Subject: sheet stacker for our cut-to-length lines

Hello,

We build cut-to-length lines for steel service centres, and we need a gantry sheet stacker for the delivery end. We expect to order ten a year.

The sheets are 2.5 to 6 mm thick, 500 to 1,500 mm wide, 1,500 to 5,000 mm long and weigh up to 150 kg. They leave our shear table level, 1,118 mm above the floor. The stacker must draw them in, pile them straight on a flat pallet up to 80 mm high, and send the pack out. Packs weigh up to 3 t and end at most 300 mm above the roller tops, pallet included. They pass to our outgoing roller bed, which is 2,400 mm wide with its roller tops at 600 mm.

We need four 5 m sheets a minute. Sizes change many times a shift, so going from any size to any other may take 30 seconds at most, with no setting by hand. A full pack should also be out within 30 seconds. Loose mill scale must be kept off the pack, because it marks the sheets.

With every moving part at its furthest, the machine must stay within 5.5 m across the line, 8.5 m along it and 3.5 m in height. Our erectors have a 2 t crane and hand tools. The lines run two shifts a day in scale dust and oil mist, and the service centre's own fitters must be able to replace bearings, chains and cylinders from stock.

There is 400 V three-phase supply and air at 6 bar. We provide the fence and the control cabinet, which stands on the left as seen from the delivery end. Emergency stops must be within reach on both sides. If power or air fails, no raised part may fall.

Please let us have your proposal.

Kind regards

The designer's answer:

**What the sheets demand**

The heaviest sheet weighs 150 kg. A 2.5 mm sheet of 1.5 x 5 m comes to 147 kg, so the largest sheet is also the limpest. It arrives at 1,118 and falls as far as 680, the top of an 80 mm pallet on rollers at 600. Four a minute leaves 15 s for each. Feeding 5 m at 0.48 m/s takes 10.4 s of that.

The cases that set sizes are:
- half a sheet on each row of supports, 75 kg
- a sheet hitting the end stop at 0.48 m/s, ½ x 150 x 0.48² = 17 J
- a 3 t pack on as few as nine rollers, 3.3 kN each

**Four choices that fix the layout**

| Question | Taken | Set aside, and why |
|---|---|---|
| How is the sheet let go? | Rollers under its edges swing away in 0.4 s | Drawing the side guides out: 75 mm out and back at 100 mm/s takes 1.5 s, and the sheet falls unguided |
| What carries the guides? | Arms sliding through the portal legs, axis at 1,075, 43 from the sheet's plane | Hangers from the crossbeams at 1,710: a lever of 592 |
| What moves the end stop? | Endless roller chain | 32 mm screw over 4 m: it whirls at about 240 rpm, and 207 mm/s on a 10 mm lead needs 1,240 |
| What softens the blow? | Springs with a damper | Springs alone: they hold 19 J in 50 mm, enough to stop the sheet, but they throw it back |

Two low portals stand 3 m apart over a roller conveyor. The infeed stand closes the upstream end. Its drive goes on top at the left, where the height limit leaves room.

**Side guides and swinging supports**

Each side is a 200 x 100 tube with a stainless guide plate, carried by two arms. The guide faces stand 480 to 1,680 apart.

Take 5.3 kN, more than a rail with all it carries and half a sheet weigh, on one arm at full reach. The inner track roller then carries 5.3 x 1,495 / 390 = 20 kN. Bending at that roller is 5.9 kN m on 254 cm³, or 23 MPa.

A 0.55 kW gear motor per side gives 4 kN at 100 mm/s through two racks. A 42.4 x 6 tube joins the two pinions. With half the torque in it, it twists by about 0.2 mm at the rack, so the rail stays parallel.

Thirteen 40 mm rollers per side sit on one shaft. Half a sheet at their tips needs 736 N x 0.13 m = 96 N m. Two 63 mm air cylinders give 2 x 1,680 N x 0.05 m = 168 N m.

**The travelling end stop**

The carriage runs on four flanged wheels in a 6 m track under the crossbeams. A 1.5 kW worm gear motor gives 5.1 kN in the chain. A comb on the carriage stands in the chain's lower run.

At first touch the damper gives at most 1.5 kN s/m x 0.48 = 0.72 kN, and the springs add 0.21 kN. Even if a limp sheet strikes 80 low, the blow turns the stop with 0.93 kN x 0.302 m = 281 N m. The lift cylinder gives 1,680 N x 0.179 m = 300 N m. That is under a tenth more, and the stop's own weight adds to the blow. Before release the weight must go into the sum; the cylinder may need a bore of 80. The rear wheels stand behind the stop plate, so the blow cannot tip the carriage. For a full pack the stop swings up by 80 degrees.

**Drawing in, and keeping scale off**

The lower feed roll is driven and rubber-covered, 115 across. The upper one presses with its own weight, about 700 N, and a cylinder lifts it for each sheet's head. With a plain 3/2 valve the raised roll would drop by up to 39 mm if the air failed, so a piloted check valve at the cylinder's lifting port traps the air. Holding the roll up takes 700 N x 155 / 141 = 770 N. The trapped air gives 1,680 N at 6 bar, and enough until leaks bring it below 2.8 bar. A 5/2 valve opens the check valve to lower the roll. Before fitters work on the roll, they shut off the air and let the roll down with the check valve's vent button. Moving a sheet over the rollers takes about 30 N. The 4 kW motor is therefore far larger than the task, and its inverter is set to limit the torque to 60 N m at the roll.

A blower feeds nine 8 mm jets, spread over 1,200 mm, that blow along the line 50 above a full pack.

**Carrying three tonnes away**

Forty rollers of 88.9 x 8 tube stand 152.4 apart. With 3.3 kN in mid-span the bending stress is 3,300 x 2,480 / 4 / 37,800 = 54 MPa. Short chain loops link roller to roller. A 3.7 kW gear motor drives the first at 0.3 m/s. A full pack is estimated to take 210 N m, and the inverter is limited to 260 N m, or 4.6 kN in the chain.

**Pieces, materials and processes**

Ten machines a year do not repay dies or moulds, so the frame is sawn sections and cut plate, welded.

| Pieces | Material | Process | What it asks of the shape |
|---|---|---|---|
| Portal legs, crossbeams, track | S235 channel 220 x 80 x 10 | sawn, drilled, welded | one section throughout |
| Cheeks, brackets, plates | S235, 6 to 25 thick | laser-cut | flat outlines |
| Arms with running strips | S235, S355 | sawn, welded | strips left bare |
| Guide plates | stainless 304, 6 thick | laser-cut, bent | one bend; no paint to scrape off |
| Racks, pinion shafts | C45 | milled, turned, hobbed | racks screwed to separate bars |
| Conveyor rollers | S355 | turned hubs welded in | far bearing seat bored after welding |
| Feed rolls | S355, nitrile rubber | welded, ground | grinding allowance and centres |
| Stop rods, roller axles | hardened shaft steel | sawn, ends tapped; stop rods ground to 19.92 | plain diameters |
| Guards | DC01, 3 thick | laser-cut, bent | screwed on |

Bearings, 12B and 16B chains, ISO cylinders, gear motors, track rollers and switches are bought standard types. Because of the scale, bearings are to be sealed, and the stop rods and support shafts run in dry bushes. The 6205s are still to be listed as 6205-2RS, and the support rollers with sealed needle bearings.

**Cables, hoses and stopping**

Power and signals enter separate boxes on the left front leg, nearest the cabinet. Signals run up its front and along the crossbeam, partly in conduits. The top and stop motors' cables go up its back. An energy chain serves each guide, and a cable carrier in a tray serves the stop.

There are six stop buttons, one on each leg of the portals and the infeed stand. All five drive motors have spring brakes. Check valves lock the supports, the lifted stop and the raised feed roll.

**Putting it up and keeping it running**

1. Set the trestles and left channels, drop in the rollers, then draw the right channels up to the axles. Close the chains.
2. Anchor the legs and fit their track rollers. Lower in the line shafts with their racks, then dowel and bolt on the crossbeams.
3. Fit the top motors and slide in the arms. Bolt on the side rails.
4. Hang the track with its carriage. Set the infeed stand, then run the cables.

Slots and jack screws tighten the long chains. Eccentric pins set the track rollers.

**Check against the brief**

| Target | Verdict |
|---|---|
| Sheet sizes | Met: 480 to 1,680 between guides, 1,257 to 5,257 from stop pad to lower roll |
| Four 5 m sheets a minute | About 13 s each by calculation; to be tested |
| Size change in 30 s | Met by calculation: 3,500 / 207 = 17 s plus ramps and the supports' swings of 0.4 s, with nothing set by hand |
| Pack of 3 t, 300 high | Met for strength: 54 MPa in the roller tubes, where S355 yields at 355 and bears over 100 reversed; the swinging rollers clear it by 35. Drive torque to be tested |
| Pack out in 30 s | Met by calculation: 6.2 m at 0.3 m/s is 21 s, plus 1.3 s to lift the stop |
| Straight piles, no scale | To be tested |
| 5.5 x 8.5 x 3.5 m | Met: 4.91 x 7.27 x 3.05 m |
| 2 t crane | Heaviest unit is the infeed stand, estimated at 1.2 t of 7.7 t in all; to be weighed. Joints on site are screwed, dowelled or pinned with hand tools |
| Heights of 1,118 and 600, bed 2,400 wide | Met |
| Parts from stock | Met: UCFL 206, 6205 and 6305 bearings, 12B and 16B chains, ISO 15552 cylinders |
| Stops on both sides | Met at the machine: three a side, 1,400 to 1,520 above the floor. The fence's line, to be asked of the buyer, must leave them in reach |
| Two shifts a day | Not shown: the life of the supports' pins, bushes and cylinders at 3,840 swings a day is to be worked out |
| No raised part falls | Supports and stop: to be tested. Upper feed roll: held by calculation, 1,680 N of trapped air against 770 N; to be tested before release, when the raised roll must stay up with the air shut off |

These weak spots stay open:
- The supports end 758 short of a 5 m sheet's head. A 2.5 mm sheet droops there by about 51, as it also lifts off the last few supports, on top of 28 of sag across its width. It still meets the pad. If it piles crooked, the row of supports must grow toward the pad.
- For sheets under 680 wide the stop plate must stand between two support rollers, up to 95 further out. The pack then has that much more room lengthwise. For straight piles the stop plate and carriage sides must be cut back where the rollers stand and swing.
- The guides end at 740 so that pallets pass. On an 80 mm pallet the lowest 60 of a pack lies below them, on a lower pallet more. The buyer must say whether pallets are ever wider than the sheets; if not, the guides can reach lower.

design.py (build123d, millimetres) builds the pieces and their assembly, and ends with product, the parts list, where each made piece names the folder of its shop programs. Part 1 of 6:

FILE: design.py
"""Gantry sheet stacker of a cut-to-length line: x across the line, y along it toward the infeed, z up."""

import math
from collections import defaultdict, namedtuple

from build123d import *


X, Y, Z = Vector(1, 0, 0), Vector(0, 1, 0), Vector(0, 0, 1)
SIDES = {"left": -1, "right": 1}

# Screws are class 8.8 or better, and are set with medium threadlocker.
PITCH = {4: 0.7, 5: 0.8, 6: 1, 8: 1.25, 10: 1.5, 12: 1.75, 16: 2, 20: 2.5}
CLEAR = {4: 4.5, 5: 5.5, 6: 6.6, 8: 9, 10: 11, 12: 13.5, 16: 17.5, 20: 22}
HEXAGON = {6: (10, 4), 8: (13, 5.3), 10: (16, 6.4), 12: (18, 7.5), 16: (24, 10), 20: (30, 12.5)}  # across flats, head height
NUT_H = {6: 5.2, 8: 6.8, 10: 8.4, 12: 10.8, 16: 14.8, 20: 18}
WASHERS = {8: (8.4, 16), 10: (10.5, 20), 12: (13, 24), 20: (21, 37)}  # bore, outside
WASHER_T = {8: 1.6, 10: 2, 12: 2.5, 20: 3}
CAP_HEAD = {4: (7, 3), 5: (8.5, 4), 6: (10, 5), 8: (13, 6), 10: (16, 8), 12: (18, 10)}  # head, key
SINK = 2.24  # head of an ISO 10642 screw, in diameters

# Stock plate
HEAVY, THICK, MEDIUM, BRACKET, LIGHT, THIN, SHEET = 25, 20, 15, 12, 10, 6, 3

# Shafts, keys to DIN 6885, UCFL206 flange bearings, 6205 and 6305 ball bearings
SHAFT, SHAFT_TURNED, SHAFT_HOLE, LEAD_IN = 30, 29.98, 45, 0.5  # plain shafts and axles are ground bar, h6
KEY_W, KEY_H, KEY_L, KEY_DEPTH, HUB_KEYWAY = 8, 7, 32, 4, 3.3
BED_SHAFT, BED_KEY_W = 35, 10
UNIT_L, UNIT_W, UNIT_BOLTS, UNIT_HOLE, UNIT_FLANGE, UNIT_HUB, UNIT_H, UNIT_RING, UNIT_GRUB_Z = 148, 80, 117, 16, 13, 31, 40, 39.7, 35
BALL_BORE, BALL_D, BALL_W, BALL_RING, BALL_SHOULDER = 25, 52, 15, 33.6, 46
BALL_SEAT = BALL_D - 0.015  # M7, for an outer ring that turns
HEAD_BALL_D, HEAD_BALL_W, HEAD_BALL_RING, HEAD_SHOULDER = 62, 17, 37, 54

# Roller chains to ISO 606, on sprockets of 14 teeth: 16B-1 on the conveyor, 12B-1 elsewhere
Chain = namedtuple("Chain", "link roller inside wide high tooth_w tip_d hub_d hub_l")
CHAIN, BED_CHAIN = Chain(19.05, 12.07, 11.7, 19.4, 16, 11, 93, 60, 35), Chain(25.4, 15.88, 17, 31, 21, 16, 125, 78, 40)
TEETH, GRUB_Z, LINK = 14, 19, CHAIN.link
PITCH_R = {chain: chain.link / 2 / math.sin(math.pi / TEETH) for chain in (CHAIN, BED_CHAIN)}
SPROCKET_R, SPROCKET_END = PITCH_R[CHAIN], CHAIN.hub_l - CHAIN.tooth_w / 2
KEY_Z = (CHAIN.hub_l - CHAIN.tooth_w) / 2  # middle of the key, from the middle of the teeth

# Portals
PORTAL_PITCH = 3000
PORTALS = {"front": (0, 1), "rear": (PORTAL_PITCH, -1)}  # y, and the way into the bay between them
CHANNEL = CHANNEL_W, CHANNEL_H, CHANNEL_T = 220, 80, 10
LEG_X, CHEEK_GAP = 1640, 110
LEG_IN, LEG_OUT = LEG_X - CHANNEL_W / 2, LEG_X + CHANNEL_W / 2
WEB_Y = CHEEK_GAP / 2 + MEDIUM
FACE_Y = WEB_Y + CHANNEL_H
FOOT, ANCHORS = 400, 320  # for M20 anchors
BEAM_Z, BEAM_END = 1710, 1310
BEAM_MID, BEAM_TOP, LEG_TOP = BEAM_Z + CHANNEL_W / 2, BEAM_Z + CHANNEL_W, BEAM_Z - HEAVY
CAP_IN, CAP_ROWS = 830, 35
CAP_BOLTS = [(880 + 115 * k, g * CAP_ROWS) for k in range(4) for g in (-1, 1)]
CAP_DOWELS, DOWEL, DOWEL_L = [(935, 0), (1170, 0)], 12, 40  # reamed through cap and pad together
KNEE = [(1715, BEAM_Z), (1715, 1760), (1595, 1885), (BEAM_END + 2, 1885)]
FACE_PLATE_X, FACE_PLATE_Z = 1310, 1615
BATTEN_H, BATTEN_HOLES = 50, 110
SIGHT_HOLE, SIGHT_Z = 50, 1265
LEG_BAR, LEG_BAR_ZS = (20, THIN), (1225, 1300)  # they shield the leg box

# Arms and their track rollers
ARM_Z, ARM_IN, ARM_OUT = 1075, 760, 2230
ARM_CHANNEL, STRIP_W, STRIP_T = (160, 65, 8), 70, 15
ARM_H = ARM_CHANNEL[0] + 2 * STRIP_T
ARM_FLANGE_W, ARM_BOLTS = 140, [(g * 55, z) for g in (-1, 1) for z in (-25, 65)]
GUIDE_IN, GUIDE_OUT = 375, 225  # travel
BUFFER_D, BUFFER_L, BUFFER_UP, STOP_BLOCK, STOP_SCREWS = 50, 30, 42.5, (50, 80, 70), 50  # every buffer stands on a block and is pressed along its axis
BUFFER_REACH = STOP_BLOCK[0] / 2 + BUFFER_L
ARM_STOPS = (LEG_IN - GUIDE_OUT - BUFFER_REACH, LEG_OUT + GUIDE_IN + BUFFER_REACH)
TREAD_D, RIM_D, TRACK_ROLLER_W, PIN_D = 120, 136, 92, 25
TRACK_HUB_W, SHIM_D, SHIM_T = 106, 35, 2  # the pin's shoulder clamps hub and shim to the rear cheek, so the cheeks' gap may stray by 2
ROLLER_XS = (1440, 1830)
UPPER_Z, LOWER_Z = ARM_Z + (ARM_H + TREAD_D) / 2, ARM_Z - (ARM_H + TREAD_D) / 2
CHEEK = [(LEG_IN, 640), (LEG_OUT, 640), (LEG_OUT, 790), (1790, 790, 10), (1790, 860), (1885, 860, 50), (1885, 972, 50), (LEG_OUT, 972), (LEG_OUT, 1178), (1900, 1178, 10), (1900, 1270, 80),
         (LEG_OUT, 1590), (LEG_OUT, LEG_TOP), (1330, LEG_TOP), (1330, 1630, 20), (1480, 1505, 20), (LEG_IN, 1505), (LEG_IN, 1285), (1385, 1285, 50), (1385, 1178, 50), (LEG_IN, 1178),
         (LEG_IN, 972), (1375, 972, 20), (1375, 890, 40), (1490, 640, 20)]
ECCENTRIC, PIN_HOLES, SPANNER_HOLES = 1, {"Front": 34, "Rear": 22}, 48  # turning a pin sets its roller against the arm, 1 each way
PIN_CAM = [(24.96, -126.5), (24.96, -19)]
ROLLER_PIN = [(17, -167), (20, -165.5), (20, -146), (16.4, -146), (16.4, -141), (21, -141), (21.96, -140), (21.96, PIN_CAM[0][1]), (27.96, PIN_CAM[0][1]), (27.96, PIN_CAM[1][1]),
              (33, PIN_CAM[1][1]), (33.96, -18), (33.96, 0), (70, 0), (70, 9), (68, 10)]  # diameter, z

# Rack drive of the arms, behind the legs
MODULE, PINION_TEETH, BACKLASH, PINION_W = 3, 20, 0.2, 36
RACK_ROOT_R, PINION_ROOT_R = 1.1, 1.4  # as the hob leaves them
PINION_R, RACK_PITCH = MODULE * PINION_TEETH / 2, math.pi * MODULE
LINE_X, LINE_Z, RACK_Y = 1470, 1250, 214
RACK, RACK_GAPS, RACK_SCREWS = 30, 75, (-300, -100, 100, 300)
RACK_X, RACK_Z = LINE_X + 8 * RACK_PITCH, LINE_Z - PINION_R + MODULE - RACK  # its middle, its underside
BAR_W, BAR_H, BAR_OUT = 40, 30, 2070
POST_W, POST_Z, POST_BOLTS = 100, 870, [(g * 30, z) for g in (-1, 1) for z in (890, 990)]
BOX_GAP, BOX_Z0, BOX_Z1, BOX_IN, BOX_BOLT_ZS, PINION_HOLE = 80, 1085, 1400, 1370, (1110, 1375), 68
BOX_A, BOX_B = FACE_Y + BRACKET, FACE_Y + 3 * BRACKET + BOX_GAP  # outer faces of the two plates
SPACER_L, SPACER_ZS, PAD_SCREWS = 100, (RACK_Z - BAR_H - 1.5 * MEDIUM, 1345), 60
OVERRUN = 10  # a limit switch answers this far before the buffer; sheets 500 wide take a travel of 360
RACK_SWITCH_Z = RACK_Z + 18  # two short-range switches see the rack's side, and not the bar that runs on under them
ARM_SWITCHES = [(BAR_OUT - GUIDE_IN + OVERRUN, RACK_Z - BAR_H / 2), (LEG_X, RACK_SWITCH_Z), (RACK_X - RACK_GAPS * RACK_PITCH / 2 + GUIDE_OUT - OVERRUN, RACK_SWITCH_Z)]  # inner end, home, outer end
SWITCH_D, SWITCH_L, SWITCH_GAP, TRACK_SWITCH_GAP = 18, 40, 3, 6
SWITCH_NUT, PAD_SWITCH_D, PHOTOCELL_L = {18: (24, 4), 12: (17, 4)}, 12, 60  # across flats, height
SENSOR_LUG, SENSOR_REACH = (40, 65), 45
ARM_SWITCH_YS = [RACK_Y - w / 2 - SWITCH_GAP - SWITCH_L for w in (BAR_W, RACK, RACK)]  # their rear ends
LINE_TUBE, LINE_TUBE_Y, LINE_PIN, LINE_PIN_Y = (42.4, 6), 375, 10, 405
PINION_SHAFT = [(28, -94), (SHAFT_TURNED, -93), (SHAFT_TURNED, -PINION_W / 2), (66, -PINION_W / 2), (66, PINION_W / 2), (SHAFT_TURNED, PINION_W / 2), (SHAFT_TURNED, 220), (28, 221)]

# Top gear motors and their chain guards
SLANT, GUIDE_PITCHES, GUIDE_CHAIN_Y = 18, 48, 335
GUIDE_CENTRES = GUIDE_PITCHES * LINK
MOTOR_X, MOTOR_Z = LINE_X - GUIDE_CENTRES * math.sin(math.radians(SLANT)), LINE_Z + GUIDE_CENTRES * math.cos(math.radians(SLANT))
MOTOR_BOLTS, MOTOR_SLOT = [(g * 80, y) for g in (-1, 1) for y in (180, 265)], 14  # slots and shims set the chain
STANDOFF_L, GUARD_R = 50, 85  # the guard leaves room for the chain's pins and connecting link
GUARD_Y = BOX_B + STANDOFF_L
GUARD_END = [(-GUARD_R, SHEET / 2), (-56.5, SHEET / 2), (-56.5, STANDOFF_L - 2.5), (-32, STANDOFF_L - 2.5)]  # shuts the guard under the lower sprocket
GUARD_END_SCREWS = [(-73, g * 45) for g in (-1, 1)]
GUARD_SCREWS = (130, (BEAM_TOP + THICK / 2 - LINE_Z) / math.cos(math.radians(SLANT)))  # along the chain

# Side rails, guide plates and edge supports
RAIL, RAIL_Y0, RAIL_Y1, RAIL_TOP = (100, 200, 8), -215, 5330, 1020
RAIL_IN, RAIL_X, RAIL_Z = ARM_IN - RAIL[0], ARM_IN - RAIL[0] / 2, RAIL_TOP - RAIL[1] / 2
UPRIGHT_TOP = 1185
GUIDE_X, GUIDE_L, GUIDE_Y, GUIDE_BEND, FLARE_X = 615, 4220, 3160, 10, 675
GUIDE_PLATE = [(GUIDE_X + THIN / 2, 740), (GUIDE_X + THIN / 2, RAIL_TOP), (FLARE_X, 1180)]
GUIDE_BRACKETS, GUIDE_SCREWS = sorted(g * v for g in (-1, 1) for v in (GUIDE_Y - PORTAL_PITCH, 1170, 2080)), (780, 980)
PIVOT_X, PIVOT_Z, BUSH_D = 670, 1065, 34
SUPPORTS = [335 * k for k in range(-6, 7)]  # the first stands 280 from the nip, where the thinnest sheet's head droops 1
SUPPORT_OFFSET, SUPPORT_D, SUPPORT_REACH, LEVER_L, SWING = 33, 40, 130, 48, 90
SUPPORT_SLOT = (50, 915, 1135)  # width, bottom, top
HUB_D, HUB_PIN = 50, 8  # levers and cranks are reamed for the shaft, and spring pins carry their torque
CRANK_Y, CRANK_HUB, CRANK_PINS = GUIDE_L / 2 + 35, 66, (12, 32)  # the clevis pins swing past the guide plate's ends
SUPPORT_END_PLAY = 3  # of the shaft between the two outer brackets
PASS_Z = PIVOT_Z + SUPPORT_OFFSET + SUPPORT_D / 2  # the sheets run in at this height

# Air cylinders to ISO 15552, bore 63, with a clevis at each end
BORE, CYLINDER_W, CYLINDER_CAP, CYLINDER_BODY, CYLINDER_ROD, REAR_EYE, FRONT_EYE = 63, 75, 40.5, 121, 20, 32, 101
CLEVIS_W, CLEVIS_GAP, CLEVIS_H, CLEVIS_L, CLEVIS_THROAT, EYE, EYE_R = 36, 16, 28, 64, 42, 16, 17
MOUNT_W, MOUNT_GAP, MOUNT_THROAT = 60, 32, 21  # rear clevis MP2
ANCHOR_D, ANCHOR_W = 30, MOUNT_GAP - 1
EYE_TO_EYE = REAR_EYE + CYLINDER_BODY + FRONT_EYE  # without the stroke
SUPPORT_STROKE, LIFT_STROKE, NIP_STROKE = 100, 300, 40
PILOT_PORT = 24  # of the nip cylinder's check valve, beside its hose
CRANK_R = SUPPORT_STROKE / math.sqrt(2)
ANCHOR_RUN = (EYE_TO_EYE + 2 * SUPPORT_STROKE) / math.sqrt(2)
ANCHOR_X, ANCHOR_Z = PIVOT_X + ANCHOR_RUN, PIVOT_Z + CRANK_R - ANCHOR_RUN
CLIP_D, CLIP_T, CLIP_GROOVE = 23, 1.3, 12
PIN_TIP, PIN_PLAY = 6, 0.2

# Energy chains
DRAG_PITCH, DRAG_H, DRAG_W, DRAG_WALL, DRAG_PIN, DRAG_END_L, DRAG_END_HOLES = 45, 40, 50, 4, 14, 80, (-70, -38)
DRAG_Y, DRAG_MOVING_X, DRAG_LINKS, DRAG_UPPER, DRAG_BEND, DRAG_STIFF = -190, 870, 37, 24, 8, 20  # links in all, in the upper run, in the bend, and that never bend
DRAG_FOLD = 95
DRAG_R = DRAG_PITCH / 2 / math.tan(math.pi / 2 / DRAG_BEND)
DRAG_FIXED_X = DRAG_MOVING_X + (2 * DRAG_UPPER + DRAG_BEND - 1 - DRAG_LINKS) * DRAG_PITCH
DRAG_Z = RAIL_TOP - DRAG_H / 2
DRAG_SHELF_Z = DRAG_Z - 2 * DRAG_R - DRAG_H / 2

# Track of the end stop
TRACK_Y0, TRACK_L, TRACK_X = -1560, 6000, 110
TRACK_Z, TRACK_OUT = LEG_TOP - CHANNEL_W / 2, TRACK_X + CHANNEL_H
HANGER, HANGER_BOLTS = (640, 200), [(s * 285, g * CAP_ROWS) for s in (-1, 1) for g in (-1, 1)]
DRIVE_Y, STOP_PITCHES = -1400, 301
IDLER_Y = DRIVE_Y + STOP_PITCHES * LINK
CHAIN_RAIL, CHAIN_RAIL_L, CHAIN_RAIL_RAMP = (20, 8), 5400, 30  # the rollers of the chain's upper run ride on its edge
CHAIN_RAIL_Y, CHAIN_RAIL_Z = (DRIVE_Y + IDLER_Y) / 2, TRACK_Z + SPROCKET_R - CHAIN.roller / 2 - CHAIN_RAIL[0]  # its middle, its underside
BEARER, BEARER_L, BEARER_YS = (40, LIGHT), 120, [CHAIN_RAIL_Y + 1650 * (k - 1.5) for k in range(4)]  # they hold the chain rail from the left web, above the carriage's clamp
TAKE_UP, TAKE_UP_TRAVEL, TAKE_UP_BOLTS = (200, 170), 30, [(g * 50, h * 62) for g in (-1, 1) for h in (-1, 1)]  # jack screws tighten the chain
JACK_LUG, JACK_X, JACK_Y = (THICK, 40, 20), TRACK_X - THICK / 2, IDLER_Y - TAKE_UP[0] / 2 - 20
WINCH_PLATE_L, WINCH_X, WORM_OFFSET = 320, 330, 63
WINCH_BOLTS, TORQUE_BUSH = [(-128, -70), (93, 70)], (32, 25)  # the gear motor rides on its shaft, and two rubber bushes take its torque
WINCH_PLATE_X = TRACK_OUT + MEDIUM
WINCH_FACE = WINCH_PLATE_X + 5
DRIVE_SHAFT = (-175, 385)
ENCODER_PLATE_L, ENCODER_SCREWS = 160, 56
TIE_YS, TIE_W, TRAY_SCREW_X = (-1050, 1700, 4200), 100, 355
TRAY_Y, TRAY_L, TRAY_Z, LOOP_X, LOOP_FIXED_Y = 375, 3000, 1470, 330, 1820
TRAY = [(275, TRAY_Z + SHEET / 2), (385, TRAY_Z + SHEET / 2), (385, LEG_TOP - SHEET / 2), (330, LEG_TOP - SHEET / 2)]

# Carriage and end stop; y is measured from the stop plate
STOP_Y, STOP_FORWARD, STOP_BACK = 2965, 3050, 950
STOP_W, STOP_Z0, STOP_Z1, CARRIAGE_X = 470, 800, 1400, 240
WHEEL_D, WHEEL_YS, WHEEL_X = 194, (-580, 100), 150  # the rear wheels stand behind the stop, so that a sheet's blow can't tip the carriage
WHEEL_Z = TRACK_Z - CHANNEL_W / 2 + CHANNEL_T + WHEEL_D / 2
WHEEL_SEAT = 12.5
WHEEL = [(WHEEL_D - 4, 0), (WHEEL_D, 2), (WHEEL_D, 43), (215, 43), (215, 51), (213, 52)]
WHEEL_BORE = [(BALL_SHOULDER, 0), (BALL_SHOULDER, WHEEL_SEAT), (BALL_SEAT, WHEEL_SEAT), (BALL_SEAT, 51), (BALL_D + 2, 52)]
STUD_L = CARRIAGE_X - WASHER_T[20] - WHEEL_X - WHEEL_SEAT  # washers behind the studs set the flanges to the welded track, 3 off each side
WHEEL_STUD = [(24, -STUD_L), (25.01, 0.5 - STUD_L), (25.01, BALL_W - STUD_L), (32, BALL_W - STUD_L), (32, 0), (20, 0), (20, 9), (16.4, 9), (16.4, 14), (20, 14), (20, 40.5), (17, 42)]
WHEEL_ENDS = {-1: STOP_Y + WHEEL_YS[0] - STOP_FORWARD, 1: STOP_Y + WHEEL_YS[1] + STOP_BACK}  # where the wheels meet the buffers
TRACK_STOPS = {g: y + g * (WHEEL_D / 2 + BUFFER_REACH) for g, y in WHEEL_ENDS.items()}
TRACK_SWITCH_YS, TRACK_SWITCH_UP = [y + g * 55 for g, y in WHEEL_ENDS.items()], 60  # they see the wheel's side, above its bore
DECK_Y0, DECK_Y1, DECK_TOP = -740, -130, 1445
KEEPER, KEEPER_X, KEEPER_Y, KEEPER_GAP = (40, 60), 165, -690, 2  # a block under each lower flange keeps the front wheels down, however deep the channel comes
CARRIAGE_SIDE = [(DECK_Y0, 1400, 10), (-170, 1400, 60), (-25, 1130), (-15, 1075, 8), (10, 1075, 8), (20, 1130), (100, 1300, 60), (165, 1500, 60), (165, 1660, 30), (-660, 1660, 30), (DECK_Y0, 1480, 30)]
HINGE_Y, HINGE_Z, LIFT, LIFT_X = 50, 1340, 80, 60
LIFT_R = LIFT_STROKE / 2 / math.sin(math.radians(LIFT / 2))
LIFT_Y, LIFT_Z = HINGE_Y - LIFT_STROKE / 2, HINGE_Z + LIFT_R * math.cos(math.radians(LIFT / 2))
LIFT_ANCHOR_Y = LIFT_Y - EYE_TO_EYE - LIFT_STROKE
CLAMP_Y, COMB_TEETH, COMB_FOOT = -200, 4, 120  # a comb stands in the chain's lower run, and the clamp keeps the chain down on it
CHAIN_POST, CHAIN_POST_X, CLAMP_SCREWS = (40, 60), -45, [(0, g * 17) for g in (-1, 1)]
COMB_Z = TRACK_Z - SPROCKET_R
CLAMP_Z = COMB_Z + CHAIN.high / 2 + 1
LOOP_Y, LOOP_Z = -400, 1650  # where the cable loop ends on the carriage
ROD_X, ROD_ZS = 135, (870, 1165)
RODS = [(s * ROD_X, z) for s in (-1, 1) for z in ROD_ZS]
ROD_D, BUSH_SEAT, BUSH_COLLAR, PAD_TRAVEL = 20, 25, 30, 50
SPRING_WIRE, SPRING_D, SPRING_COILS, SPRING_FREE, SPRING_L = 3.5, 40, 18, 200, 170  # together 210 N and 7 N/mm
GUIDE_SEAT, GUIDE_COLLAR, ROD_BUSH = 30, 10, (23, 25)  # each rod runs in two dry bushes 125 apart
ROD_GROUND = ROD_D - 0.08  # the rods keep their play once bushes and sleeves are pressed in
ROD_L = THICK + GUIDE_COLLAR + SPRING_L
GUIDE_END = ROD_L - THICK - PAD_TRAVEL
GUIDE_SLEEVE = [(GUIDE_SEAT - 1, 1 - THICK), (GUIDE_SEAT + 0.05, 2.5 - THICK), (GUIDE_SEAT + 0.05, 0), (SPRING_D, 0), (SPRING_D, GUIDE_COLLAR), (GUIDE_SEAT, GUIDE_COLLAR), (GUIDE_SEAT, GUIDE_END - 1), (GUIDE_SEAT - 2, GUIDE_END)]
STOP_BUSH = [(24, -THICK), (BUSH_SEAT + 0.04, 1 - THICK), (BUSH_SEAT + 0.04, 0), (42, 0), (42, BUSH_COLLAR - 0.5), (41, BUSH_COLLAR)]
STOP_BUSH_BORE = [(20.2, -THICK), (20.2, BUSH_COLLAR - 0.5), (21, BUSH_COLLAR)]
STOP_WASHER = [(87, 0), (88, 0.5), (88, 10), (84, 12)]
STOP_WASHER_BORE = [(CLEAR[12], 0), (CLEAR[12], 6), (36, 6), (36, 12)]
PAD_W, PAD_WAIST, PAD_Z0, PAD_Z1, WAIST_Z, PAD_HOLE = 400, 310, 705, 1215, 965, 28  # the waist lies between the support rollers at their narrowest
PAD_Y = ROD_L - THICK / 2
DAMPER_D, DAMPER_L, DAMPER_ROD, DAMPER_STUDS = 28, 120, 10, (10, 24)  # it lies on the pass line
PAD_SWITCH, PAD_SWITCH_GAP = (-ROD_X, ROD_ZS[1] + 32), 1.5  # it sees a rod's washer leave the plate

# Roller conveyor
BED_TOP, ROLLER, ROLLER_L, ROLLER_Y0, ROLLER_PITCHES, SECTION_ROLLERS, SECTIONS = 600, (88.9, 8), 2400, -750, 6, 20, 2
ROLLER_PITCH, ROLLER_Z = ROLLER_PITCHES * BED_CHAIN.link, BED_TOP - ROLLER[0] / 2
HEAD_L, HUB_L, CHAIN_ROWS = 90, 30, (28, 69)  # from the tube's end
PLUG_D = ROLLER[0] - 2 * ROLLER[1] - 0.2
ROLLER_HUB = [(PLUG_D - 2, -HUB_L), (PLUG_D, 1 - HUB_L), (PLUG_D, 0), (80, 0), (80, 5), (78, 6)]
ROLLER_HUB_BORE = [(BALL_SHOULDER, -HUB_L), (BALL_SHOULDER, 6 - BALL_W), (BALL_SEAT, 6 - BALL_W), (BALL_SEAT, 5.5), (BALL_D + 1, 6)]
BED_CHANNEL, BED_Z, BED_XS = (180, 70, 8), 505, {-1: -1300, 1: 1216}
AXLE_SPACER, AXLE_SPACER_L = (32, 3), 9  # they leave each roller 2 of end float
CRADLE = (70, 40, 20)  # it takes the chains' pull off the first axle's bolt: width, depth below the axle, height above
SECTION_L, BED_UNDER, BED_RIM = SECTION_ROLLERS * ROLLER_PITCH, BED_Z - BED_CHANNEL[0] / 2, BED_Z + BED_CHANNEL[0] / 2
TRESTLES, TRESTLE, BED_FOOT, BED_ANCHORS, BED_TIE_Z = (-1150, 0, 1150), (70, 70, 5), (200, 140), 150, 200
BED_CAP_L, BED_CAP_BOLTS, BED_CAP_SLOT = 150, (-55, 55), 8  # the right channel slides in the slots until it meets the axles
COVER_SCREWS, COVER_SCREW_X, COVER_TOP, SKIRT_X, SKIRT_NOTCH = (-1400, 0, 1400), -1353, 640, -1205, 86
COVER_SLOT = 4  # the two end screws of each cover and pan stand in slots
COVER = [(-1370, BED_RIM + SHEET / 2), (-1330, BED_RIM + SHEET / 2), (-1330, COVER_TOP), (SKIRT_X, COVER_TOP), (SKIRT_X, ROLLER_Z + 1)]
PAN_Z, PAN_SCREW_Z, PAN_WINDOW = 475, 453, (62, 156, 18)  # the drive chain's window: width, length, and its middle from the first roller
PAN_WINDOW_Z = 464  # the window runs round the bend and down to here, so that the connecting link passes
PAN = [(BED_XS[-1] + SHEET / 2, 440), (BED_XS[-1] + SHEET / 2, PAN_Z), (SKIRT_X, PAN_Z), (SKIRT_X, ROLLER_Z - 1)]  # with the cover it shuts in the chains
BED_PITCHES, BED_SLANT, BED_WORM, BED_TAKE_UP = 9, 180 / TEETH, 135, 26  # the gear motor slides down its slots to tighten the chain
BED_DRIVE_Y, BED_DRIVE_Z = ROLLER_Y0 + BED_PITCHES * BED_CHAIN.link * math.sin(math.radians(BED_SLANT)), ROLLER_Z - BED_PITCHES * BED_CHAIN.link * math.cos(math.radians(BED_SLANT))
BED_DRIVE_X, BED_DRIVE_BOLTS = BED_XS[-1] - BED_CHANNEL[1] - MEDIUM, [(g * 80, z) for g in (-1, 1) for z in (-80, 35)]
DRIVE_GUARD, DRIVE_GUARD_L, DRIVE_GUARD_SCREWS = [(-1199, 505), (-1199, 225), (-1356, 225)], 225, [(-1330, 450), (-1330, 560)]

# Infeed stand; y is measured from its middle
STAND_Y = 5450
STAND_X, STAND_LEG, STAND_TOP = 1720, (280, 200, 10), 2210
STAND_IN, STAND_FACE = STAND_X - STAND_LEG[0] / 2, STAND_LEG[1] / 2
HEAD_TOP, HEAD_X0, HEAD_X1, LIFTING_EYES = 2435, -545, 1700, [(-460, 2310), (1525, 2310)]
HEAD_BEAM = [(-1860, STAND_TOP), (1790, STAND_TOP), (1790, 2330), (HEAD_X1, HEAD_TOP), (HEAD_X0, HEAD_TOP), (-690, 2375), (-1860, 2375)]
DUCT, DUCT_X0, DUCT_Z, DUCT_BOLTS = (120, 280, 5), -480, 1990, [(g * 78, z) for g in (-1, 1) for z in (-120, -40, 40, 120)]
DUCT_POST, DUCT_FLANGE_H = (140, 200, 10), 320
DUCT_X = (DUCT_X0 + STAND_IN) / 2
MEMBER_PAD, MEMBER_PAD_Z, MEMBER_PAD_XS = (100, 60), 1905, [DUCT_X + 200 * k for k in range(-4, 5)]
MEMBER_LUG, MEMBER_LUG_XS = (150, 100), [DUCT_X + g * 870 for g in (-1, 1)]
BAND_W, BAND_XS, BAND_SCREWS = 70, [DUCT_X + g * 970 for g in (-1, 1)], [(g * 18, z) for g in (-1, 1) for z in (-100, 0, 100)]
SIGN, SIGN_AT, SIGN_SCREWS = (320, 210), (535, 2322), [(g * 145, h * 90) for g in (-1, 1) for h in (-1, 1)]
HEAD_STUDS, HEAD_STUD_L = [(x + g * 18, 25) for x in (580, 1390) for g in (-1, 1)], 70  # for the plant's cable duct
CLEAT, CLEAT_X, CLEAT_BOLTS = (170, 55), 1675, [(60 * k, 0) for k in (-1, 0, 1)]  # a pair of cleats holds the head on its leg for welding
STAND_TIE, STAND_TIE_Z, AIR_PIPE, AIR_PIPE_Z, NOZZLES = (80, 120, 6), 1345, (60, 3), 950, [150 * k for k in range(-4, 5)]
AIR_INLET_X, AIR_INLET, STUB_END = -1370, 38, 70
BACK_STOP_Y, BACK_STOP_W, BACK_STOP_ZS = -56, 1500, (700, 1025)  # its face lies just behind the lower roll's front, so a tail drops from the driven roll and can rest on nothing
AIR_PIPE_Y = BACK_STOP_Y + THIN + AIR_PIPE[0] / 2
FEED_TUBE, FEED_L, GRIND, PLUG_L = (101.6, 8), 2860, 0.5, 40  # cold-drawn; each roll is straightened after welding and ground between its journals' centres
FEED_D, FEED_SEAT_D, ROLL_COVER_D, ROLL_COVER_L = FEED_TUBE[0] - 2 * GRIND, 86.5, 115, 1700
ROLL_COVER_T = (ROLL_COVER_D - FEED_D - 0.1) / 2
FEED_ZS = (PASS_Z - ROLL_COVER_D / 2, PASS_Z + FEED_D / 2)
ROLL_PLATE_X, NIP_PIVOT_Y, NIP_TIE_Y, NIP_LIFT = STAND_IN - HEAVY, 160, 120, 14  # the upper roll swings on two arms and presses with its weight; a cylinder lifts it
PIVOT_D, PIVOT_L, PIVOT_THREAD, NIP_GAP = 20, 30, 22, 4  # washers fill as much of each gap as the welded frames leave
NIP_X = ROLL_PLATE_X - NIP_GAP - THICK  # inner face of an arm
NIP_LEVER_X, NIP_EYE = 1465, Vector(0, 60)  # from the upper roll's axis
NIP_ANCHOR = (NIP_EYE - (NIP_PIVOT_Y, 0)).rotate(Axis.Z, -NIP_LIFT) + (NIP_PIVOT_Y, EYE_TO_EYE + NIP_STROKE)
JOURNAL_L = ROLL_PLATE_X - FEED_L / 2 - 6
FEED_JOURNAL = [(FEED_SEAT_D - 2, -PLUG_L), (FEED_SEAT_D - 0.1, 1 - PLUG_L), (FEED_SEAT_D - 0.1, 0), (92, 0), (92, 8), (SHAFT_TURNED, 8), (SHAFT_TURNED, JOURNAL_L - 1), (28, JOURNAL_L)]
FEED_CHAIN_X, FEED_PITCHES, FEED_WORM, FEED_RATIO = -1480, 90, 75, 7.5
FEED_OUT_Z = FEED_ZS[0] + FEED_PITCHES * LINK
FEED_GUARD_Z, FEED_GUARD_L, FEED_GUARD_SCREWS = 1740, 920, [(g * 84, h * 400) for g in (-1, 1) for h in (-1, 1)]
FEED_GUARD = [(-98, SHEET / 2), (-68, SHEET / 2), (-68, 120), (68, 120), (68, SHEET / 2), (98, SHEET / 2)]
SPROCKET_GUARD = [(112, SHEET / 2), (80, SHEET / 2), (80, 100), (0.5, 100)]  # two halves close round the lower sprocket, from the roll plate
SPROCKET_GUARD_ZS, SPROCKET_GUARD_SCREWS = (995, 1280), [(98, 1030), (98, 1095)]
SPROCKET_GUARD_ARM_Z, SPROCKET_GUARD_ARM_DEEP = 1119, {1: 28, -1: 40}  # the cut for the nip arm, in the front and the rear half
SPROCKET_GUARD_JOURNALS = [(18, 1042, 1079), (22, 1150, 1228)]  # cuts: so wide, from z to z
DISC_X, DISC_Z, DISC_R, TAIL_X, TAIL_H = -1390, FEED_OUT_Z + FEED_WORM, 190, -1760, 90
TOWER_X0, TOWER_X1, TOWER_GAP = -1890, -1090, 70
TOWER_WALL_XS, TOWER_WALL_Z, TOWER_SCREW_ZS = (TOWER_X0 + 60, TOWER_X1 - 20), 2390, (2420, 2560, 2690)
TOWER_BACK, TOWER_FRONT = -STAND_FACE - BRACKET, -STAND_FACE - BRACKET - TOWER_GAP - THIN  # front faces of its two plates
BELT_Y, PULLEYS, PULLEY_W, BELT_W, BELT_T, PULLEY_BORE = -156, (125, 300), 20, 13, 10, 28
END_WASHER = (40, 4)
REDUCER_BOLTS, HOOD_SCREWS = [(g * 55, h * 55) for g in (-1, 1) for h in (-1, 1)], (DISC_X - 90, DISC_X + 140)
REDUCER_FACE, SLIDE_W, SLIDE_ZS = STAND_FACE - MEDIUM, 260, (-90, 120)  # the reducer stands on a slotted plate, which jack screws raise to tighten the chain
SLIDE_BOLTS, SLIDE_TRAVEL, SLIDE_JACKS = [(g * 105, z) for g in (-1, 1) for z in (0, 85)], (-5, 20), (-90, 90)
TOWER_COVER, TOWER_COVER_AT, TOWER_COVER_SCREWS = (280, 190), (-1400, 2320), [(g * 125, h * 80) for g in (-1, 1) for h in (-1, 1)]
TOWER_RIB, TOWER_RIB_X = (120, 320), -1230
FEED_MOTOR_X, SHELF_Z, SHELF, RISER, FEED_MOTOR_H = -1585, 2450, (600, 380), (300, 150, 10), 112
FEED_MOTOR_Z, FEED_MOTOR_BOLTS = SHELF_Z + RISER[1] + FEED_MOTOR_H, [(g * 95, -y) for g in (-1, 1) for y in (70, 210)]
RISER_BOLTS, BELT_SLOT, SHELF_X = [(g * 50, y) for g in (-1, 1) for y in (-70, -210)], (-12, 24), FEED_MOTOR_X + 100  # the riser slides on the shelf to tighten the belt
BLOWER_X, BLOWER_Z, BLOWER_BOLTS = -800, 2290, [(g * 110, z) for g in (-1, 1) for z in (-40, 50)]

# Conduits and fittings
CONDUIT, SADDLE_HOLES, SADDLE_W, SADDLE_T, CONDUIT_GAP = (25, 1.5), 66, 18, 2, 96
END_BUSH = [(21, -10), (22.1, -8), (22.1, 0), (CONDUIT[0], 0), (CONDUIT[0], 2)]
LEG_SADDLE_ZS, BEAM_SADDLES = (860, 1150, 1440, 1530), [(-1040, -1), (-450, -1), (60, -1), (985, -1), (60, 1), (985, 1)]
LONG_CONDUIT, MID_CONDUIT, SHORT_CONDUIT, HEAD_CONDUIT = 1180, 840, 230, 2240
KNEE_CONDUIT_X, KNEE_CONDUIT_Z, KNEE_SADDLE_XS = -1560, 1662, (1415, 1475)
LEFT_CONDUIT_Z, RIGHT_CONDUIT_Z, STAND_CONDUIT_Z = 650, 1335, 1230
BEAM_CONDUITS = [("Mid conduit", -1190, -1), ("Long conduit", -100, -1), ("Long conduit", -70, 1)]
HEAD_SADDLE_XS, STAND_SADDLE_ZS, STAND_CONDUIT_X = (-300, 410, 1540), (1500, 2140), 1780
MAIN_BOX, MAIN_BOX_Z, LEG_BOX, TOP_BOX, TOP_BOX_X, TOWER_BOX, TOWER_BOX_AT = (180, 240, 90), 330, (120, 90, 50), (62, 62, 205), -525, (190, 170, 110), (-1862, 2835)
BUTTON_BOX, BUTTON_Z, VALVE, VALVE_Y, STOP_VALVE_X, STOP_VALVE_Y = (68, 68, 55), 1520, (130, 70, 45), 520, -130, -660
STAND_BOX_Z, STAND_BUTTON_Z, NIP_VALVE_Z = 1100, 1400, 1650  # on the rear of the stand's legs
AIR_UNIT, AIR_UNIT_Z = (70, 180, 70), 330
TAB = 14  # fixing holes stand this far beyond a fitting's box
GLAND_D, GLAND_L, VALVE_PORTS = 20, 16, (-48, -24, 0, 24, 48)
GLANDS = {MAIN_BOX: ((20, 48, 76), (13, 50)), LEG_BOX: ((20, 48), (13, 37)), TOP_BOX: ((19,), (50, 90, 130, 170)), TOWER_BOX: ((48,), (42, 75)),
          BUTTON_BOX: ((20,), (27,)), VALVE: ((40,), (22,)), AIR_UNIT: ((20,), (18, 50))}  # from the middle, from the back

# Motors: diameter, length, length of the fan cowl, height of the terminal box
TOP_MOTOR, WINCH_MOTOR, BED_MOTOR, FEED_MOTOR, BLOWER_MOTOR = (215, 245, 100, 122), (160, 345, 125, 115), (200, 320, 110, 140), (220, 410, 180, 150), (200, 400, 130, 140)


# ---------------------------------------------------------------- features that many pieces share


def at(x=0, y=0, z=0, up=Z, along=None):
    """A place whose z points up and whose x points along."""
    return Plane((x, y, z), x_dir=along if along is not None else Y if abs(up.X) > 0.99 else X, z_dir=up).location


def outline(corners):
    """A sketch through corners (x, y) or (x, y, radius)."""
    with BuildSketch() as sketch:
        Polygon(*[c[:2] for c in corners], align=None)
        for x, y, radius in (c for c in corners if len(c) == 3):
            fillet(sketch.vertices().sort_by_distance((x, y, 0))[0], radius)
    return sketch.sketch


def folded(line, t, radius):
    """The section of a sheet that is bent along this middle line, with this inside radius."""
    points = [Vector(p) for p in line]
    normals = [Z.cross((b - a).normalized()) for a, b in zip(points, points[1:])]
    faces = {1: [], -1: []}
    for point, before, after in zip(points, normals[:1] + normals, normals + normals[-1:]):
        mitre, turn = (before + after) / (1 + before.dot(after)) * (t / 2), before.cross(after).Z
        for side, face in faces.items():
            corner = point + mitre * side
            face.append((corner.X, corner.Y, radius + t * (turn * side < 0)) if abs(turn) > 1e-6 else (corner.X, corner.Y))
    return outline(faces[-1] + faces[1][::-1])


def channel(w, h, t):
    """A channel's section, with its back on the x axis. The saw's stock has parallel flanges"""
    return outline([(-w / 2, 0), (w / 2, 0), (w / 2, h), (w / 2 - t, h), (w / 2 - t, t), (t - w / 2, t), (t - w / 2, h), (-w / 2, h)])


def hollow(w, h, t):
    """The section of a rectangular tube."""
    with BuildSketch() as sketch:
        RectangleRounded(w, h, 1.25 * t)
        RectangleRounded(w - 2 * t, h - 2 * t, 0.25 * t, mode=Mode.SUBTRACT)
    return sketch.sketch


def rounded(w, h, r):
    with BuildSketch() as sketch:
        RectangleRounded(w, h, r)
    return sketch.sketch


def flat(sketch, t):
    """A plate of this outline, about z = 0."""
    extrude(sketch, amount=t / 2, both=True)


def length(section, z0, z1):
    """A length of this section along z."""
    extrude(section.moved(Pos(0, 0, z0)), amount=z1 - z0, dir=Z)


def rod(d, z0, z1, mode=Mode.ADD):
    with Locations((0, 0, (z0 + z1) / 2)):
        Cylinder(d / 2, z1 - z0, mode=mode)


def pipe(size, z0, z1):
    rod(size[0], z0, z1)
    rod(size[0] - 2 * size[1], z0, z1, Mode.SUBTRACT)


def ground_bar(d, z0, z1):
    """A length of ground bar with a lead-in at each end."""
    turned([(d - 2 * LEAD_IN, z0), (d, z0 + LEAD_IN), (d, z1 - LEAD_IN), (d - 2 * LEAD_IN, z1)])


def block(x0, x1, y0, y1, z0, z1, mode=Mode.ADD):
    with Locations(((x0 + x1) / 2, (y0 + y1) / 2, (z0 + z1) / 2)):
        Box(x1 - x0, y1 - y0, z1 - z0, mode=mode)


def hexagon(flats, z0, z1, mode=Mode.ADD):
    extrude(outline([(flats / math.sqrt(3) * math.cos(k * math.pi / 3), flats / math.sqrt(3) * math.sin(k * math.pi / 3)) for k in range(6)]).moved(Pos(0, 0, z0)), amount=z1 - z0, mode=mode)


def turned(outside, bore=None):
    """A round piece from its (diameter, z) steps."""
    bore = bore or [(0, outside[0][1]), (0, outside[-1][1])]
    revolve(outline([(d / 2, z) for d, z in outside + bore[::-1]]).moved(Rot(90, 0, 0)), Axis.Z)


def drill(d, *spots, up=Z, depth=None):
    with Locations(*[at(*spot, up=up) for spot in spots]):
        Hole(d / 2, depth)


def slot(d, travel, *spots, angle=0):
    """Slots through a plate, with their middles at these spots."""
    with BuildSketch() as slots:
        with Locations(*spots):
            SlotCenterToCenter(travel, d, rotation=angle)
    extrude(slots.sketch, amount=HEAVY, both=True, mode=Mode.SUBTRACT)


def blind(d, depth, *spots, up=Z, core=None):
    """Blind holes with the drill's point; with a core they are tapped, and drilled three pitches deeper."""
    core, deep = (core, depth + 3 * PITCH[d]) if core else (d, depth)
    with Locations(*[at(*spot, up=up) for spot in spots]):
        Hole(d / 2, depth)
        Hole(core / 2, deep)
        with Locations((0, 0, -deep)):
            Cone(0, core / 2, 0.3 * core, align=(Align.CENTER, Align.CENTER, Align.MAX), mode=Mode.SUBTRACT)


def tap(d, depth, *spots, up=Z):
    blind(d, depth, *spots, up=up, core=round(d - PITCH[d], 1))


def countersink(d, depth, *spots, up=Z):
    with Locations(*[at(*spot, up=up) for spot in spots]):
        CounterSinkHole(CLEAR[d] / 2, SINK * d / 2, depth, counter_sink_angle=90)


def centre_hole(z, up=Z):
    """For the lathe's tailstock."""
    with Locations(at(0, 0, z, up=up)):
        Cone(0, 3, 3 * math.sqrt(3), align=(Align.CENTER, Align.CENTER, Align.MAX), mode=Mode.SUBTRACT)


def key_width(d):
    return BED_KEY_W if d > SHAFT else KEY_W


def key_shape(z, d=SHAFT):
    """A parallel key's outline on a shaft along z, on the +y side."""
    with BuildSketch(Plane((0, d / 2 - KEY_DEPTH, z), x_dir=Z, z_dir=Y)) as sketch:
        SlotOverall(KEY_L, key_width(d))
    return sketch.sketch


def keyway(z):
    extrude(key_shape(z), amount=KEY_H, mode=Mode.SUBTRACT)


def keyed_bore(z0, z1, d=SHAFT):
    rod(d, z0, z1, Mode.SUBTRACT)
    block(-key_width(d) / 2, key_width(d) / 2, 0, d / 2 + HUB_KEYWAY, z0, z1, Mode.SUBTRACT)


def pair(span, x=0, y=0):
    """Two spots, span apart along x."""
    return [(x - span / 2, y), (x + span / 2, y)]


def tabs(box):
    """The two fixing holes of a fitting, along y."""
    return [(0, g * (box[1] / 2 + TAB)) for g in (-1, 1)]


def moved(spots, x=0, y=0):
    return [(u + x, v + y) for u, v in spots]


def slanted(distance):
    """The (x, z) that lies so far from the line shaft toward the top motor."""
    return LINE_X - distance * math.sin(math.radians(SLANT)), LINE_Z + distance * math.cos(math.radians(SLANT))


# ---------------------------------------------------------------- portals


def make_foot_plate():
    with BuildPart() as plate:
        Box(FOOT, FOOT, HEAVY)
        fillet(plate.edges().filter_by(Axis.Z), 20)
        with GridLocations(ANCHORS, ANCHORS, 2, 2):
            Hole(26 / 2)
    return plate.part


def make_front_leg_channel():
    with BuildPart() as leg:
        length(channel(*CHANNEL), HEAVY, LEG_TOP)
        drill(6, *[(x + u, 0, z) for x, _ in pair(CONDUIT_GAP) for u, _ in pair(SADDLE_HOLES) for z in LEG_SADDLE_ZS], up=Y)
        drill(6, *[(0, 0, z + v) for box, z in ((MAIN_BOX, MAIN_BOX_Z), (LEG_BOX, SIGHT_Z)) for _, v in tabs(box)], up=Y)
        drill(6, *[(CHANNEL_W / 2, CHANNEL_H / 2, AIR_UNIT_Z + v) for _, v in tabs(AIR_UNIT)], up=X, depth=CHANNEL_T)
        drill(SIGHT_HOLE, (0, 0, SIGHT_Z), up=Y)
    return leg.part


def make_rear_leg_channel():
    with BuildPart() as leg:
        length(channel(*CHANNEL), HEAVY, LEG_TOP)
        drill(6, *[(0, 0, z + v) for box, z in ((MAIN_BOX, MAIN_BOX_Z), (BUTTON_BOX, BUTTON_Z)) for _, v in tabs(box)], up=Y)
        drill(SIGHT_HOLE, (0, 0, SIGHT_Z), up=Y)
    return leg.part


def cheek(which):
    flat(outline(CHEEK), MEDIUM)
    drill(PIN_HOLES[which], *[(x - ECCENTRIC, z) for x in ROLLER_XS for z in (UPPER_Z, LOWER_Z)])
    drill(SIGHT_HOLE + 40, (LEG_X, SIGHT_Z))


def make_front_cheek():
    with BuildPart() as plate:
        cheek("Front")
    return plate.part


def make_rear_cheek():
    with BuildPart() as plate:
        cheek("Rear")
    return plate.part


def make_leg_cap():
    with BuildPart() as cap:
        block(CAP_IN, LEG_OUT, -FACE_Y, FACE_Y, -HEAVY / 2, HEAVY / 2)
        drill(CLEAR[20], *CAP_BOLTS)
        drill(DOWEL, *CAP_DOWELS)
    return cap.part


def make_knee_side():
    with BuildPart() as side:
        flat(outline([(KNEE[-1][0], BEAM_Z), *KNEE]), LIGHT)
    return side.part


KNEE_ROOF = [(KNEE[0][0] - 8, BEAM_Z), (KNEE[1][0] - 8, KNEE[1][1] - 3), (KNEE[2][0] - 3, KNEE[2][1] - 8), (KNEE[3][0], KNEE[3][1] - 8)]


def make_knee_roof():
    with BuildPart() as roof:
        flat(folded(KNEE_ROOF, THIN, 8), 2 * (FACE_Y - LIGHT))
    return roof.part


FACE_PLATE = [(FACE_PLATE_X, 1630), (FACE_PLATE_X + 15, FACE_PLATE_Z), (LEG_OUT, FACE_PLATE_Z), (LEG_OUT, BEAM_Z - 3), (FACE_PLATE_X, BEAM_Z - 3)]


def make_face_plate():
    with BuildPart() as plate:
        flat(outline(FACE_PLATE), LIGHT)
    return plate.part


def make_conduit_plate():
    with BuildPart() as plate:
        flat(outline(FACE_PLATE), LIGHT)
        drill(6, *[(x, KNEE_CONDUIT_Z + v) for x in KNEE_SADDLE_XS for v, _ in pair(SADDLE_HOLES)])
    return plate.part


def make_batten():
    with BuildPart() as batten:
        Box(CHANNEL_W, BATTEN_H, BRACKET)
        drill(12, *pair(BATTEN_HOLES))
    return batten.part


def make_leg_bar():
    with BuildPart() as bar:
        Box(CHANNEL_W, *LEG_BAR)
    return bar.part


def make_sensor_lug():
    """Its root is at the origin, and it stands out along y."""
    wide, long = SENSOR_LUG
    with BuildPart() as lug:
        block(-wide / 2, wide / 2, 0, long, -LIGHT / 2, LIGHT / 2)
        drill(SWITCH_D, (0, SENSOR_REACH))
    return lug.part


def make_lower_shelf():
    with BuildPart() as shelf:
        block(LEG_IN, DRAG_FIXED_X - 25, DRAG_Y - DRAG_W / 2, -FACE_Y - 4, -LIGHT / 2, LIGHT / 2)
        drill(CLEAR[6], *[(DRAG_FIXED_X + u, DRAG_Y) for u in DRAG_END_HOLES])
    return shelf.part


def make_beam_channel():
    with BuildPart() as beam:
        length(channel(*CHANNEL), MEDIUM - BEAM_END, BEAM_END - MEDIUM)
    return beam.part


def make_front_beam_channel():
    with BuildPart() as beam:
        length(channel(*CHANNEL), MEDIUM - BEAM_END, BEAM_END - MEDIUM)
        drill(6, *[(row * CONDUIT_GAP / 2 + v, 0, x) for x, row in BEAM_SADDLES for v, _ in pair(SADDLE_HOLES)], up=Y)
        drill(6, *[(CHANNEL_W / 2, CHANNEL_H / 2, TOP_BOX_X + v) for _, v in tabs(TOP_BOX)], up=X, depth=CHANNEL_T)
    return beam.part


def make_beam_end():
    with BuildPart() as plate:
        Box(2 * FACE_Y, CHANNEL_W, MEDIUM)
    return plate.part


def make_beam_pad():
    with BuildPart() as pad:
        block(CAP_IN, BEAM_END - MEDIUM - 20, -WEB_Y, WEB_Y, -HEAVY / 2, HEAVY / 2)
        drill(20, *CAP_BOLTS)
        drill(DOWEL, *CAP_DOWELS)
    return pad.part


def make_hanger_pad():
    with BuildPart() as pad:
        Box(HANGER[0], 2 * WEB_Y, HEAVY)
        drill(16, *HANGER_BOLTS)
    return pad.part


def make_motor_base():
    """Drawn in (x, y) for the right side; the left one lies upside down."""
    with BuildPart() as base:
        block(MOTOR_X - 140, BEAM_END + 10, -FACE_Y, GUARD_Y, -THICK / 2, THICK / 2)
        slot(CLEAR[12] + 1, MOTOR_SLOT, *moved(MOTOR_BOLTS, MOTOR_X))
        tap(8, 16, (slanted(GUARD_SCREWS[1])[0], GUARD_Y, 0), up=Y)
    return base.part


# ---------------------------------------------------------------- arms and their drive


def make_roller_pin():
    with BuildPart() as pin:
        turned(ROLLER_PIN)
        rod(SHAFT, PIN_CAM[0][1], PIN_CAM[-1][1], Mode.SUBTRACT)
        (d, low), (_, high) = PIN_CAM
        with Locations((ECCENTRIC, 0, (low + high) / 2)):
            Cylinder(d / 2, high - low)
        drill(8, *pair(SPANNER_HOLES))
        centre_hole(ROLLER_PIN[0][1], -Z)
    return pin.part


def make_stop_block():
    """It stands on z = 0, and its buffer points along x."""
    long, wide, high = STOP_BLOCK
    with BuildPart() as stop:
        block(-long / 2, long / 2, -wide / 2, wide / 2, 0, high)
        tap(10, 19, *[(0, v, 0) for v, _ in pair(STOP_SCREWS)], up=-Z)
        tap(10, 14, (long / 2, 0, BUFFER_UP), up=X)
    return stop.part

def make_arm_channel():
    with BuildPart() as arm:
        length(channel(*ARM_CHANNEL), ARM_IN + THICK, ARM_OUT - MEDIUM)
        countersink(10, ARM_CHANNEL[2], *[(u, ARM_CHANNEL[2], x) for x in ARM_STOPS for u, _ in pair(STOP_SCREWS)], up=Y)
    return arm.part


def make_running_strip():
    with BuildPart() as strip:
        block(-STRIP_T / 2, STRIP_T / 2, -STRIP_W / 2, STRIP_W / 2, ARM_IN + THICK, ARM_OUT - MEDIUM)
    return strip.part


def make_arm_flange():
    with BuildPart() as flange:
        Box(ARM_FLANGE_W, ARM_H, THICK)
        drill(CLEAR[12], *ARM_BOLTS)
    return flange.part


def make_arm_end():
    with BuildPart() as plate:
        Box(STRIP_W, ARM_H, MEDIUM)
    return plate.part


def make_inner_box_plate():
    with BuildPart() as plate:
        flat(outline([(BOX_IN, BOX_Z0, 20), (LEG_OUT, BOX_Z0), (LEG_OUT, BOX_Z1), (BOX_IN, BOX_Z1, 20)]), BRACKET)
        drill(SHAFT_HOLE, (LINE_X, LINE_Z))
        drill(12, *[(LINE_X, LINE_Z + v) for v, _ in pair(UNIT_BOLTS)])
        drill(CLEAR[12], *[spot for z in BOX_BOLT_ZS for spot in pair(BATTEN_HOLES, LEG_X, z)])
        drill(SWITCH_D, *ARM_SWITCHES)
    return plate.part


def make_outer_box_plate():
    with BuildPart() as plate:
        flat(outline([(x, z, 20) for x, z in ((LINE_X - 70, BOX_Z0 + 25), (LINE_X + 70, BOX_Z0 + 25), (LINE_X + 70, BOX_Z1), (LINE_X - 70, BOX_Z1))]), BRACKET)
        drill(PINION_HOLE, (LINE_X, LINE_Z))
        drill(12, *[(LINE_X, LINE_Z + v) for v, _ in pair(UNIT_BOLTS)])
        drill(8, slanted(GUARD_SCREWS[0]))
    return plate.part


def make_box_spacer():
    with BuildPart() as spacer:
        Box(SPACER_L, BOX_GAP, MEDIUM)
        drill(CLEAR[8], *pair(PAD_SCREWS))
    return spacer.part


def make_rack_pad():
    """Shims under it set the backlash."""
    with BuildPart() as pad:
        Box(SPACER_L, BAR_W, MEDIUM)
        drill(8, *pair(PAD_SCREWS))
    return pad.part


def make_rack_bar():
    with BuildPart() as bar:
        block(ARM_IN + THICK, BAR_OUT, -BAR_W / 2, BAR_W / 2, -BAR_H, 0)
        countersink(8, BAR_H, *[(RACK_X + u, 0, -BAR_H) for u in RACK_SCREWS], up=-Z)
    return bar.part


def make_rack_post():
    with BuildPart() as post:
        flat(outline([(-POST_W / 2, POST_Z, 5), (POST_W / 2, POST_Z, 5), (POST_W / 2, RACK_Z + 20, 5), (-POST_W / 2, RACK_Z + 20, 5)]), THICK)
        drill(CLEAR[8], *POST_BOLTS)
    return post.part


def make_rack():
    """Module 3, 20 degrees; z = 0 is its underside."""
    pitch_z, slope, half = RACK - MODULE, math.tan(math.radians(20)), RACK_PITCH / 4
    top, root = half + MODULE * slope, half - 1.25 * MODULE * slope
    with BuildSketch() as gap:
        Polygon((-root, pitch_z - 1.25 * MODULE), (root, pitch_z - 1.25 * MODULE), (top, RACK), (-top, RACK), align=None)
        fillet(gap.vertices().group_by(Axis.Y)[0], RACK_ROOT_R)
    with BuildPart() as rack:
        block(-RACK_GAPS * RACK_PITCH / 2, RACK_GAPS * RACK_PITCH / 2, -RACK / 2, RACK / 2, 0, RACK)
        with BuildSketch(Plane.XZ):
            with GridLocations(RACK_PITCH, 0, RACK_GAPS, 1):
                add(gap.sketch)
        extrude(amount=RACK, both=True, mode=Mode.SUBTRACT)
        tap(8, 13, *[(u, 0, 0) for u in RACK_SCREWS], up=-Z)
    return rack.part


def tooth_gap():
    """The gap between two involute teeth of the pinion, about +x."""
    base, root, tip = PINION_R * math.cos(math.radians(20)), PINION_R - 1.25 * MODULE, PINION_R + MODULE + 0.5

    def involute(r):
        return math.tan(math.acos(base / r)) - math.acos(base / r)

    def flank(r, side):
        angle = (RACK_PITCH / 2 + BACKLASH) / 2 / PINION_R - involute(PINION_R) + involute(max(r, base))
        return r * math.cos(angle), side * r * math.sin(angle)

    with BuildSketch() as gap:
        with BuildLine():
            for side in (-1, 1):
                Line(flank(root, side), flank(base, side))
                ThreePointArc(flank(base, side), flank(PINION_R, side), flank(tip, side))
            Line(flank(tip, -1), flank(tip, 1))
            Line(flank(root, -1), flank(root, 1))
        make_face()
        fillet(gap.vertices().group_by(Axis.X)[0], PINION_ROOT_R)
    return gap.sketch


def make_pinion_shaft():
    with BuildPart() as shaft:
        turned(PINION_SHAFT)
        with BuildSketch():
            with PolarLocations(0, PINION_TEETH, 180 / PINION_TEETH):
                add(tooth_gap())
        extrude(amount=PINION_W / 2, both=True, mode=Mode.SUBTRACT)
        keyway(GUIDE_CHAIN_Y + KEY_Z - RACK_Y)
        drill(LINE_PIN, (0, 0, LINE_PIN_Y - RACK_Y), up=Y)
        centre_hole(PINION_SHAFT[0][1], -Z)
        centre_hole(PINION_SHAFT[-1][1])
    return shaft.part


def make_line_shaft():
    with BuildPart() as shaft:
        pipe(LINE_TUBE, LINE_TUBE_Y, PORTAL_PITCH - LINE_TUBE_Y)
        drill(LINE_PIN, (0, 0, LINE_PIN_Y), (0, 0, PORTAL_PITCH - LINE_PIN_Y), up=Y)
    return shaft.part


def make_guard_plate():
    """The line shaft is at the origin, the top motor along x."""
    with BuildPart() as plate:
        with BuildSketch():
            add(outline([(-GUARD_R, -GUARD_R, 10), (GUIDE_CENTRES, -GUARD_R), (GUIDE_CENTRES, GUARD_R), (-GUARD_R, GUARD_R, 10)]))
            with Locations((GUIDE_CENTRES, 0)):
                Circle(GUARD_R)
        extrude(amount=SHEET / 2, both=True)
        drill(SHAFT_HOLE, (0, 0), (GUIDE_CENTRES, 0))
        drill(CLEAR[6], *GUARD_END_SCREWS)
        drill(CLEAR[8], *[(u, 0) for u in GUARD_SCREWS])
    return plate.part


def make_guard_cover():
    with BuildPart() as cover:
        with BuildSketch():
            with Locations((GUIDE_CENTRES, 0)):
                Circle(GUARD_R)
            with Locations(((GUIDE_CENTRES - 60) / 2, 0)):
                Rectangle(GUIDE_CENTRES + 60, 2 * GUARD_R)
            with Locations((-50, 0)):
                SlotCenterToCenter(100, SHAFT_HOLE, mode=Mode.SUBTRACT)
        extrude(amount=SHEET / 2, both=True)
        drill(CLEAR[8], *[(u, 0) for u in GUARD_SCREWS])
    return cover.part


GUARD_RIM_R, GUARD_RIM_L, GUARD_RIM_W = GUARD_R - 2 * SHEET, GUIDE_CENTRES + 55, STANDOFF_L - 1


def make_guard_rim():
    """A strip rolled round the upper sprocket, which is at the origin."""
    with BuildPart() as rim:
        with BuildSketch():
            for r, mode in ((GUARD_RIM_R + SHEET, Mode.ADD), (GUARD_RIM_R, Mode.SUBTRACT)):
                Circle(r, mode=mode)
                Rectangle(GUARD_RIM_L, 2 * r, align=(Align.MAX, Align.CENTER), mode=mode)
        extrude(amount=GUARD_RIM_W / 2, both=True)
    return rim.part


def make_guard_end():
    with BuildPart() as end:
        flat(folded(GUARD_END, SHEET, SHEET), 2 * GUARD_RIM_R - 2)
        drill(CLEAR[6], *[(u, 0, v) for u, v in GUARD_END_SCREWS], up=Y)
    return end.part


# ---------------------------------------------------------------- side rails and edge supports


def side_rail(side):
    """Its +x wall is the outer one; its y points down on the right and up on the left."""
    length(hollow(*RAIL), RAIL_Y0 + THIN, RAIL_Y1 - THIN)
    drill(8, *[(RAIL[0] / 2, side * (RAIL_Z - z), y + bay * RACK_Y + u) for y, bay in PORTALS.values() for u, z in POST_BOLTS], up=X, depth=RAIL[2])
    drill(6, *[(RAIL[0] / 2, v, VALVE_Y) for _, v in tabs(VALVE)], up=X, depth=RAIL[2])


def make_left_rail():
    with BuildPart() as rail:
        side_rail(-1)
    return rail.part


def make_right_rail():
    with BuildPart() as rail:
        side_rail(1)
    return rail.part


def make_rail_cap():
    with BuildPart() as cap:
        with BuildSketch():
            RectangleRounded(RAIL[0], RAIL[1], 1.25 * RAIL[2])
            with Locations((0, 15 - RAIL[1] / 2)):
                Circle(3, mode=Mode.SUBTRACT)  # vent and drain
        extrude(amount=THIN / 2, both=True)
    return cap.part


def make_upright():
    with BuildPart() as upright:
        block(-ARM_FLANGE_W / 2 - 5, ARM_FLANGE_W / 2 + 5, RAIL_TOP, UPRIGHT_TOP, -THICK / 2, THICK / 2)
        drill(12, *moved(ARM_BOLTS, 0, ARM_Z))
    return upright.part
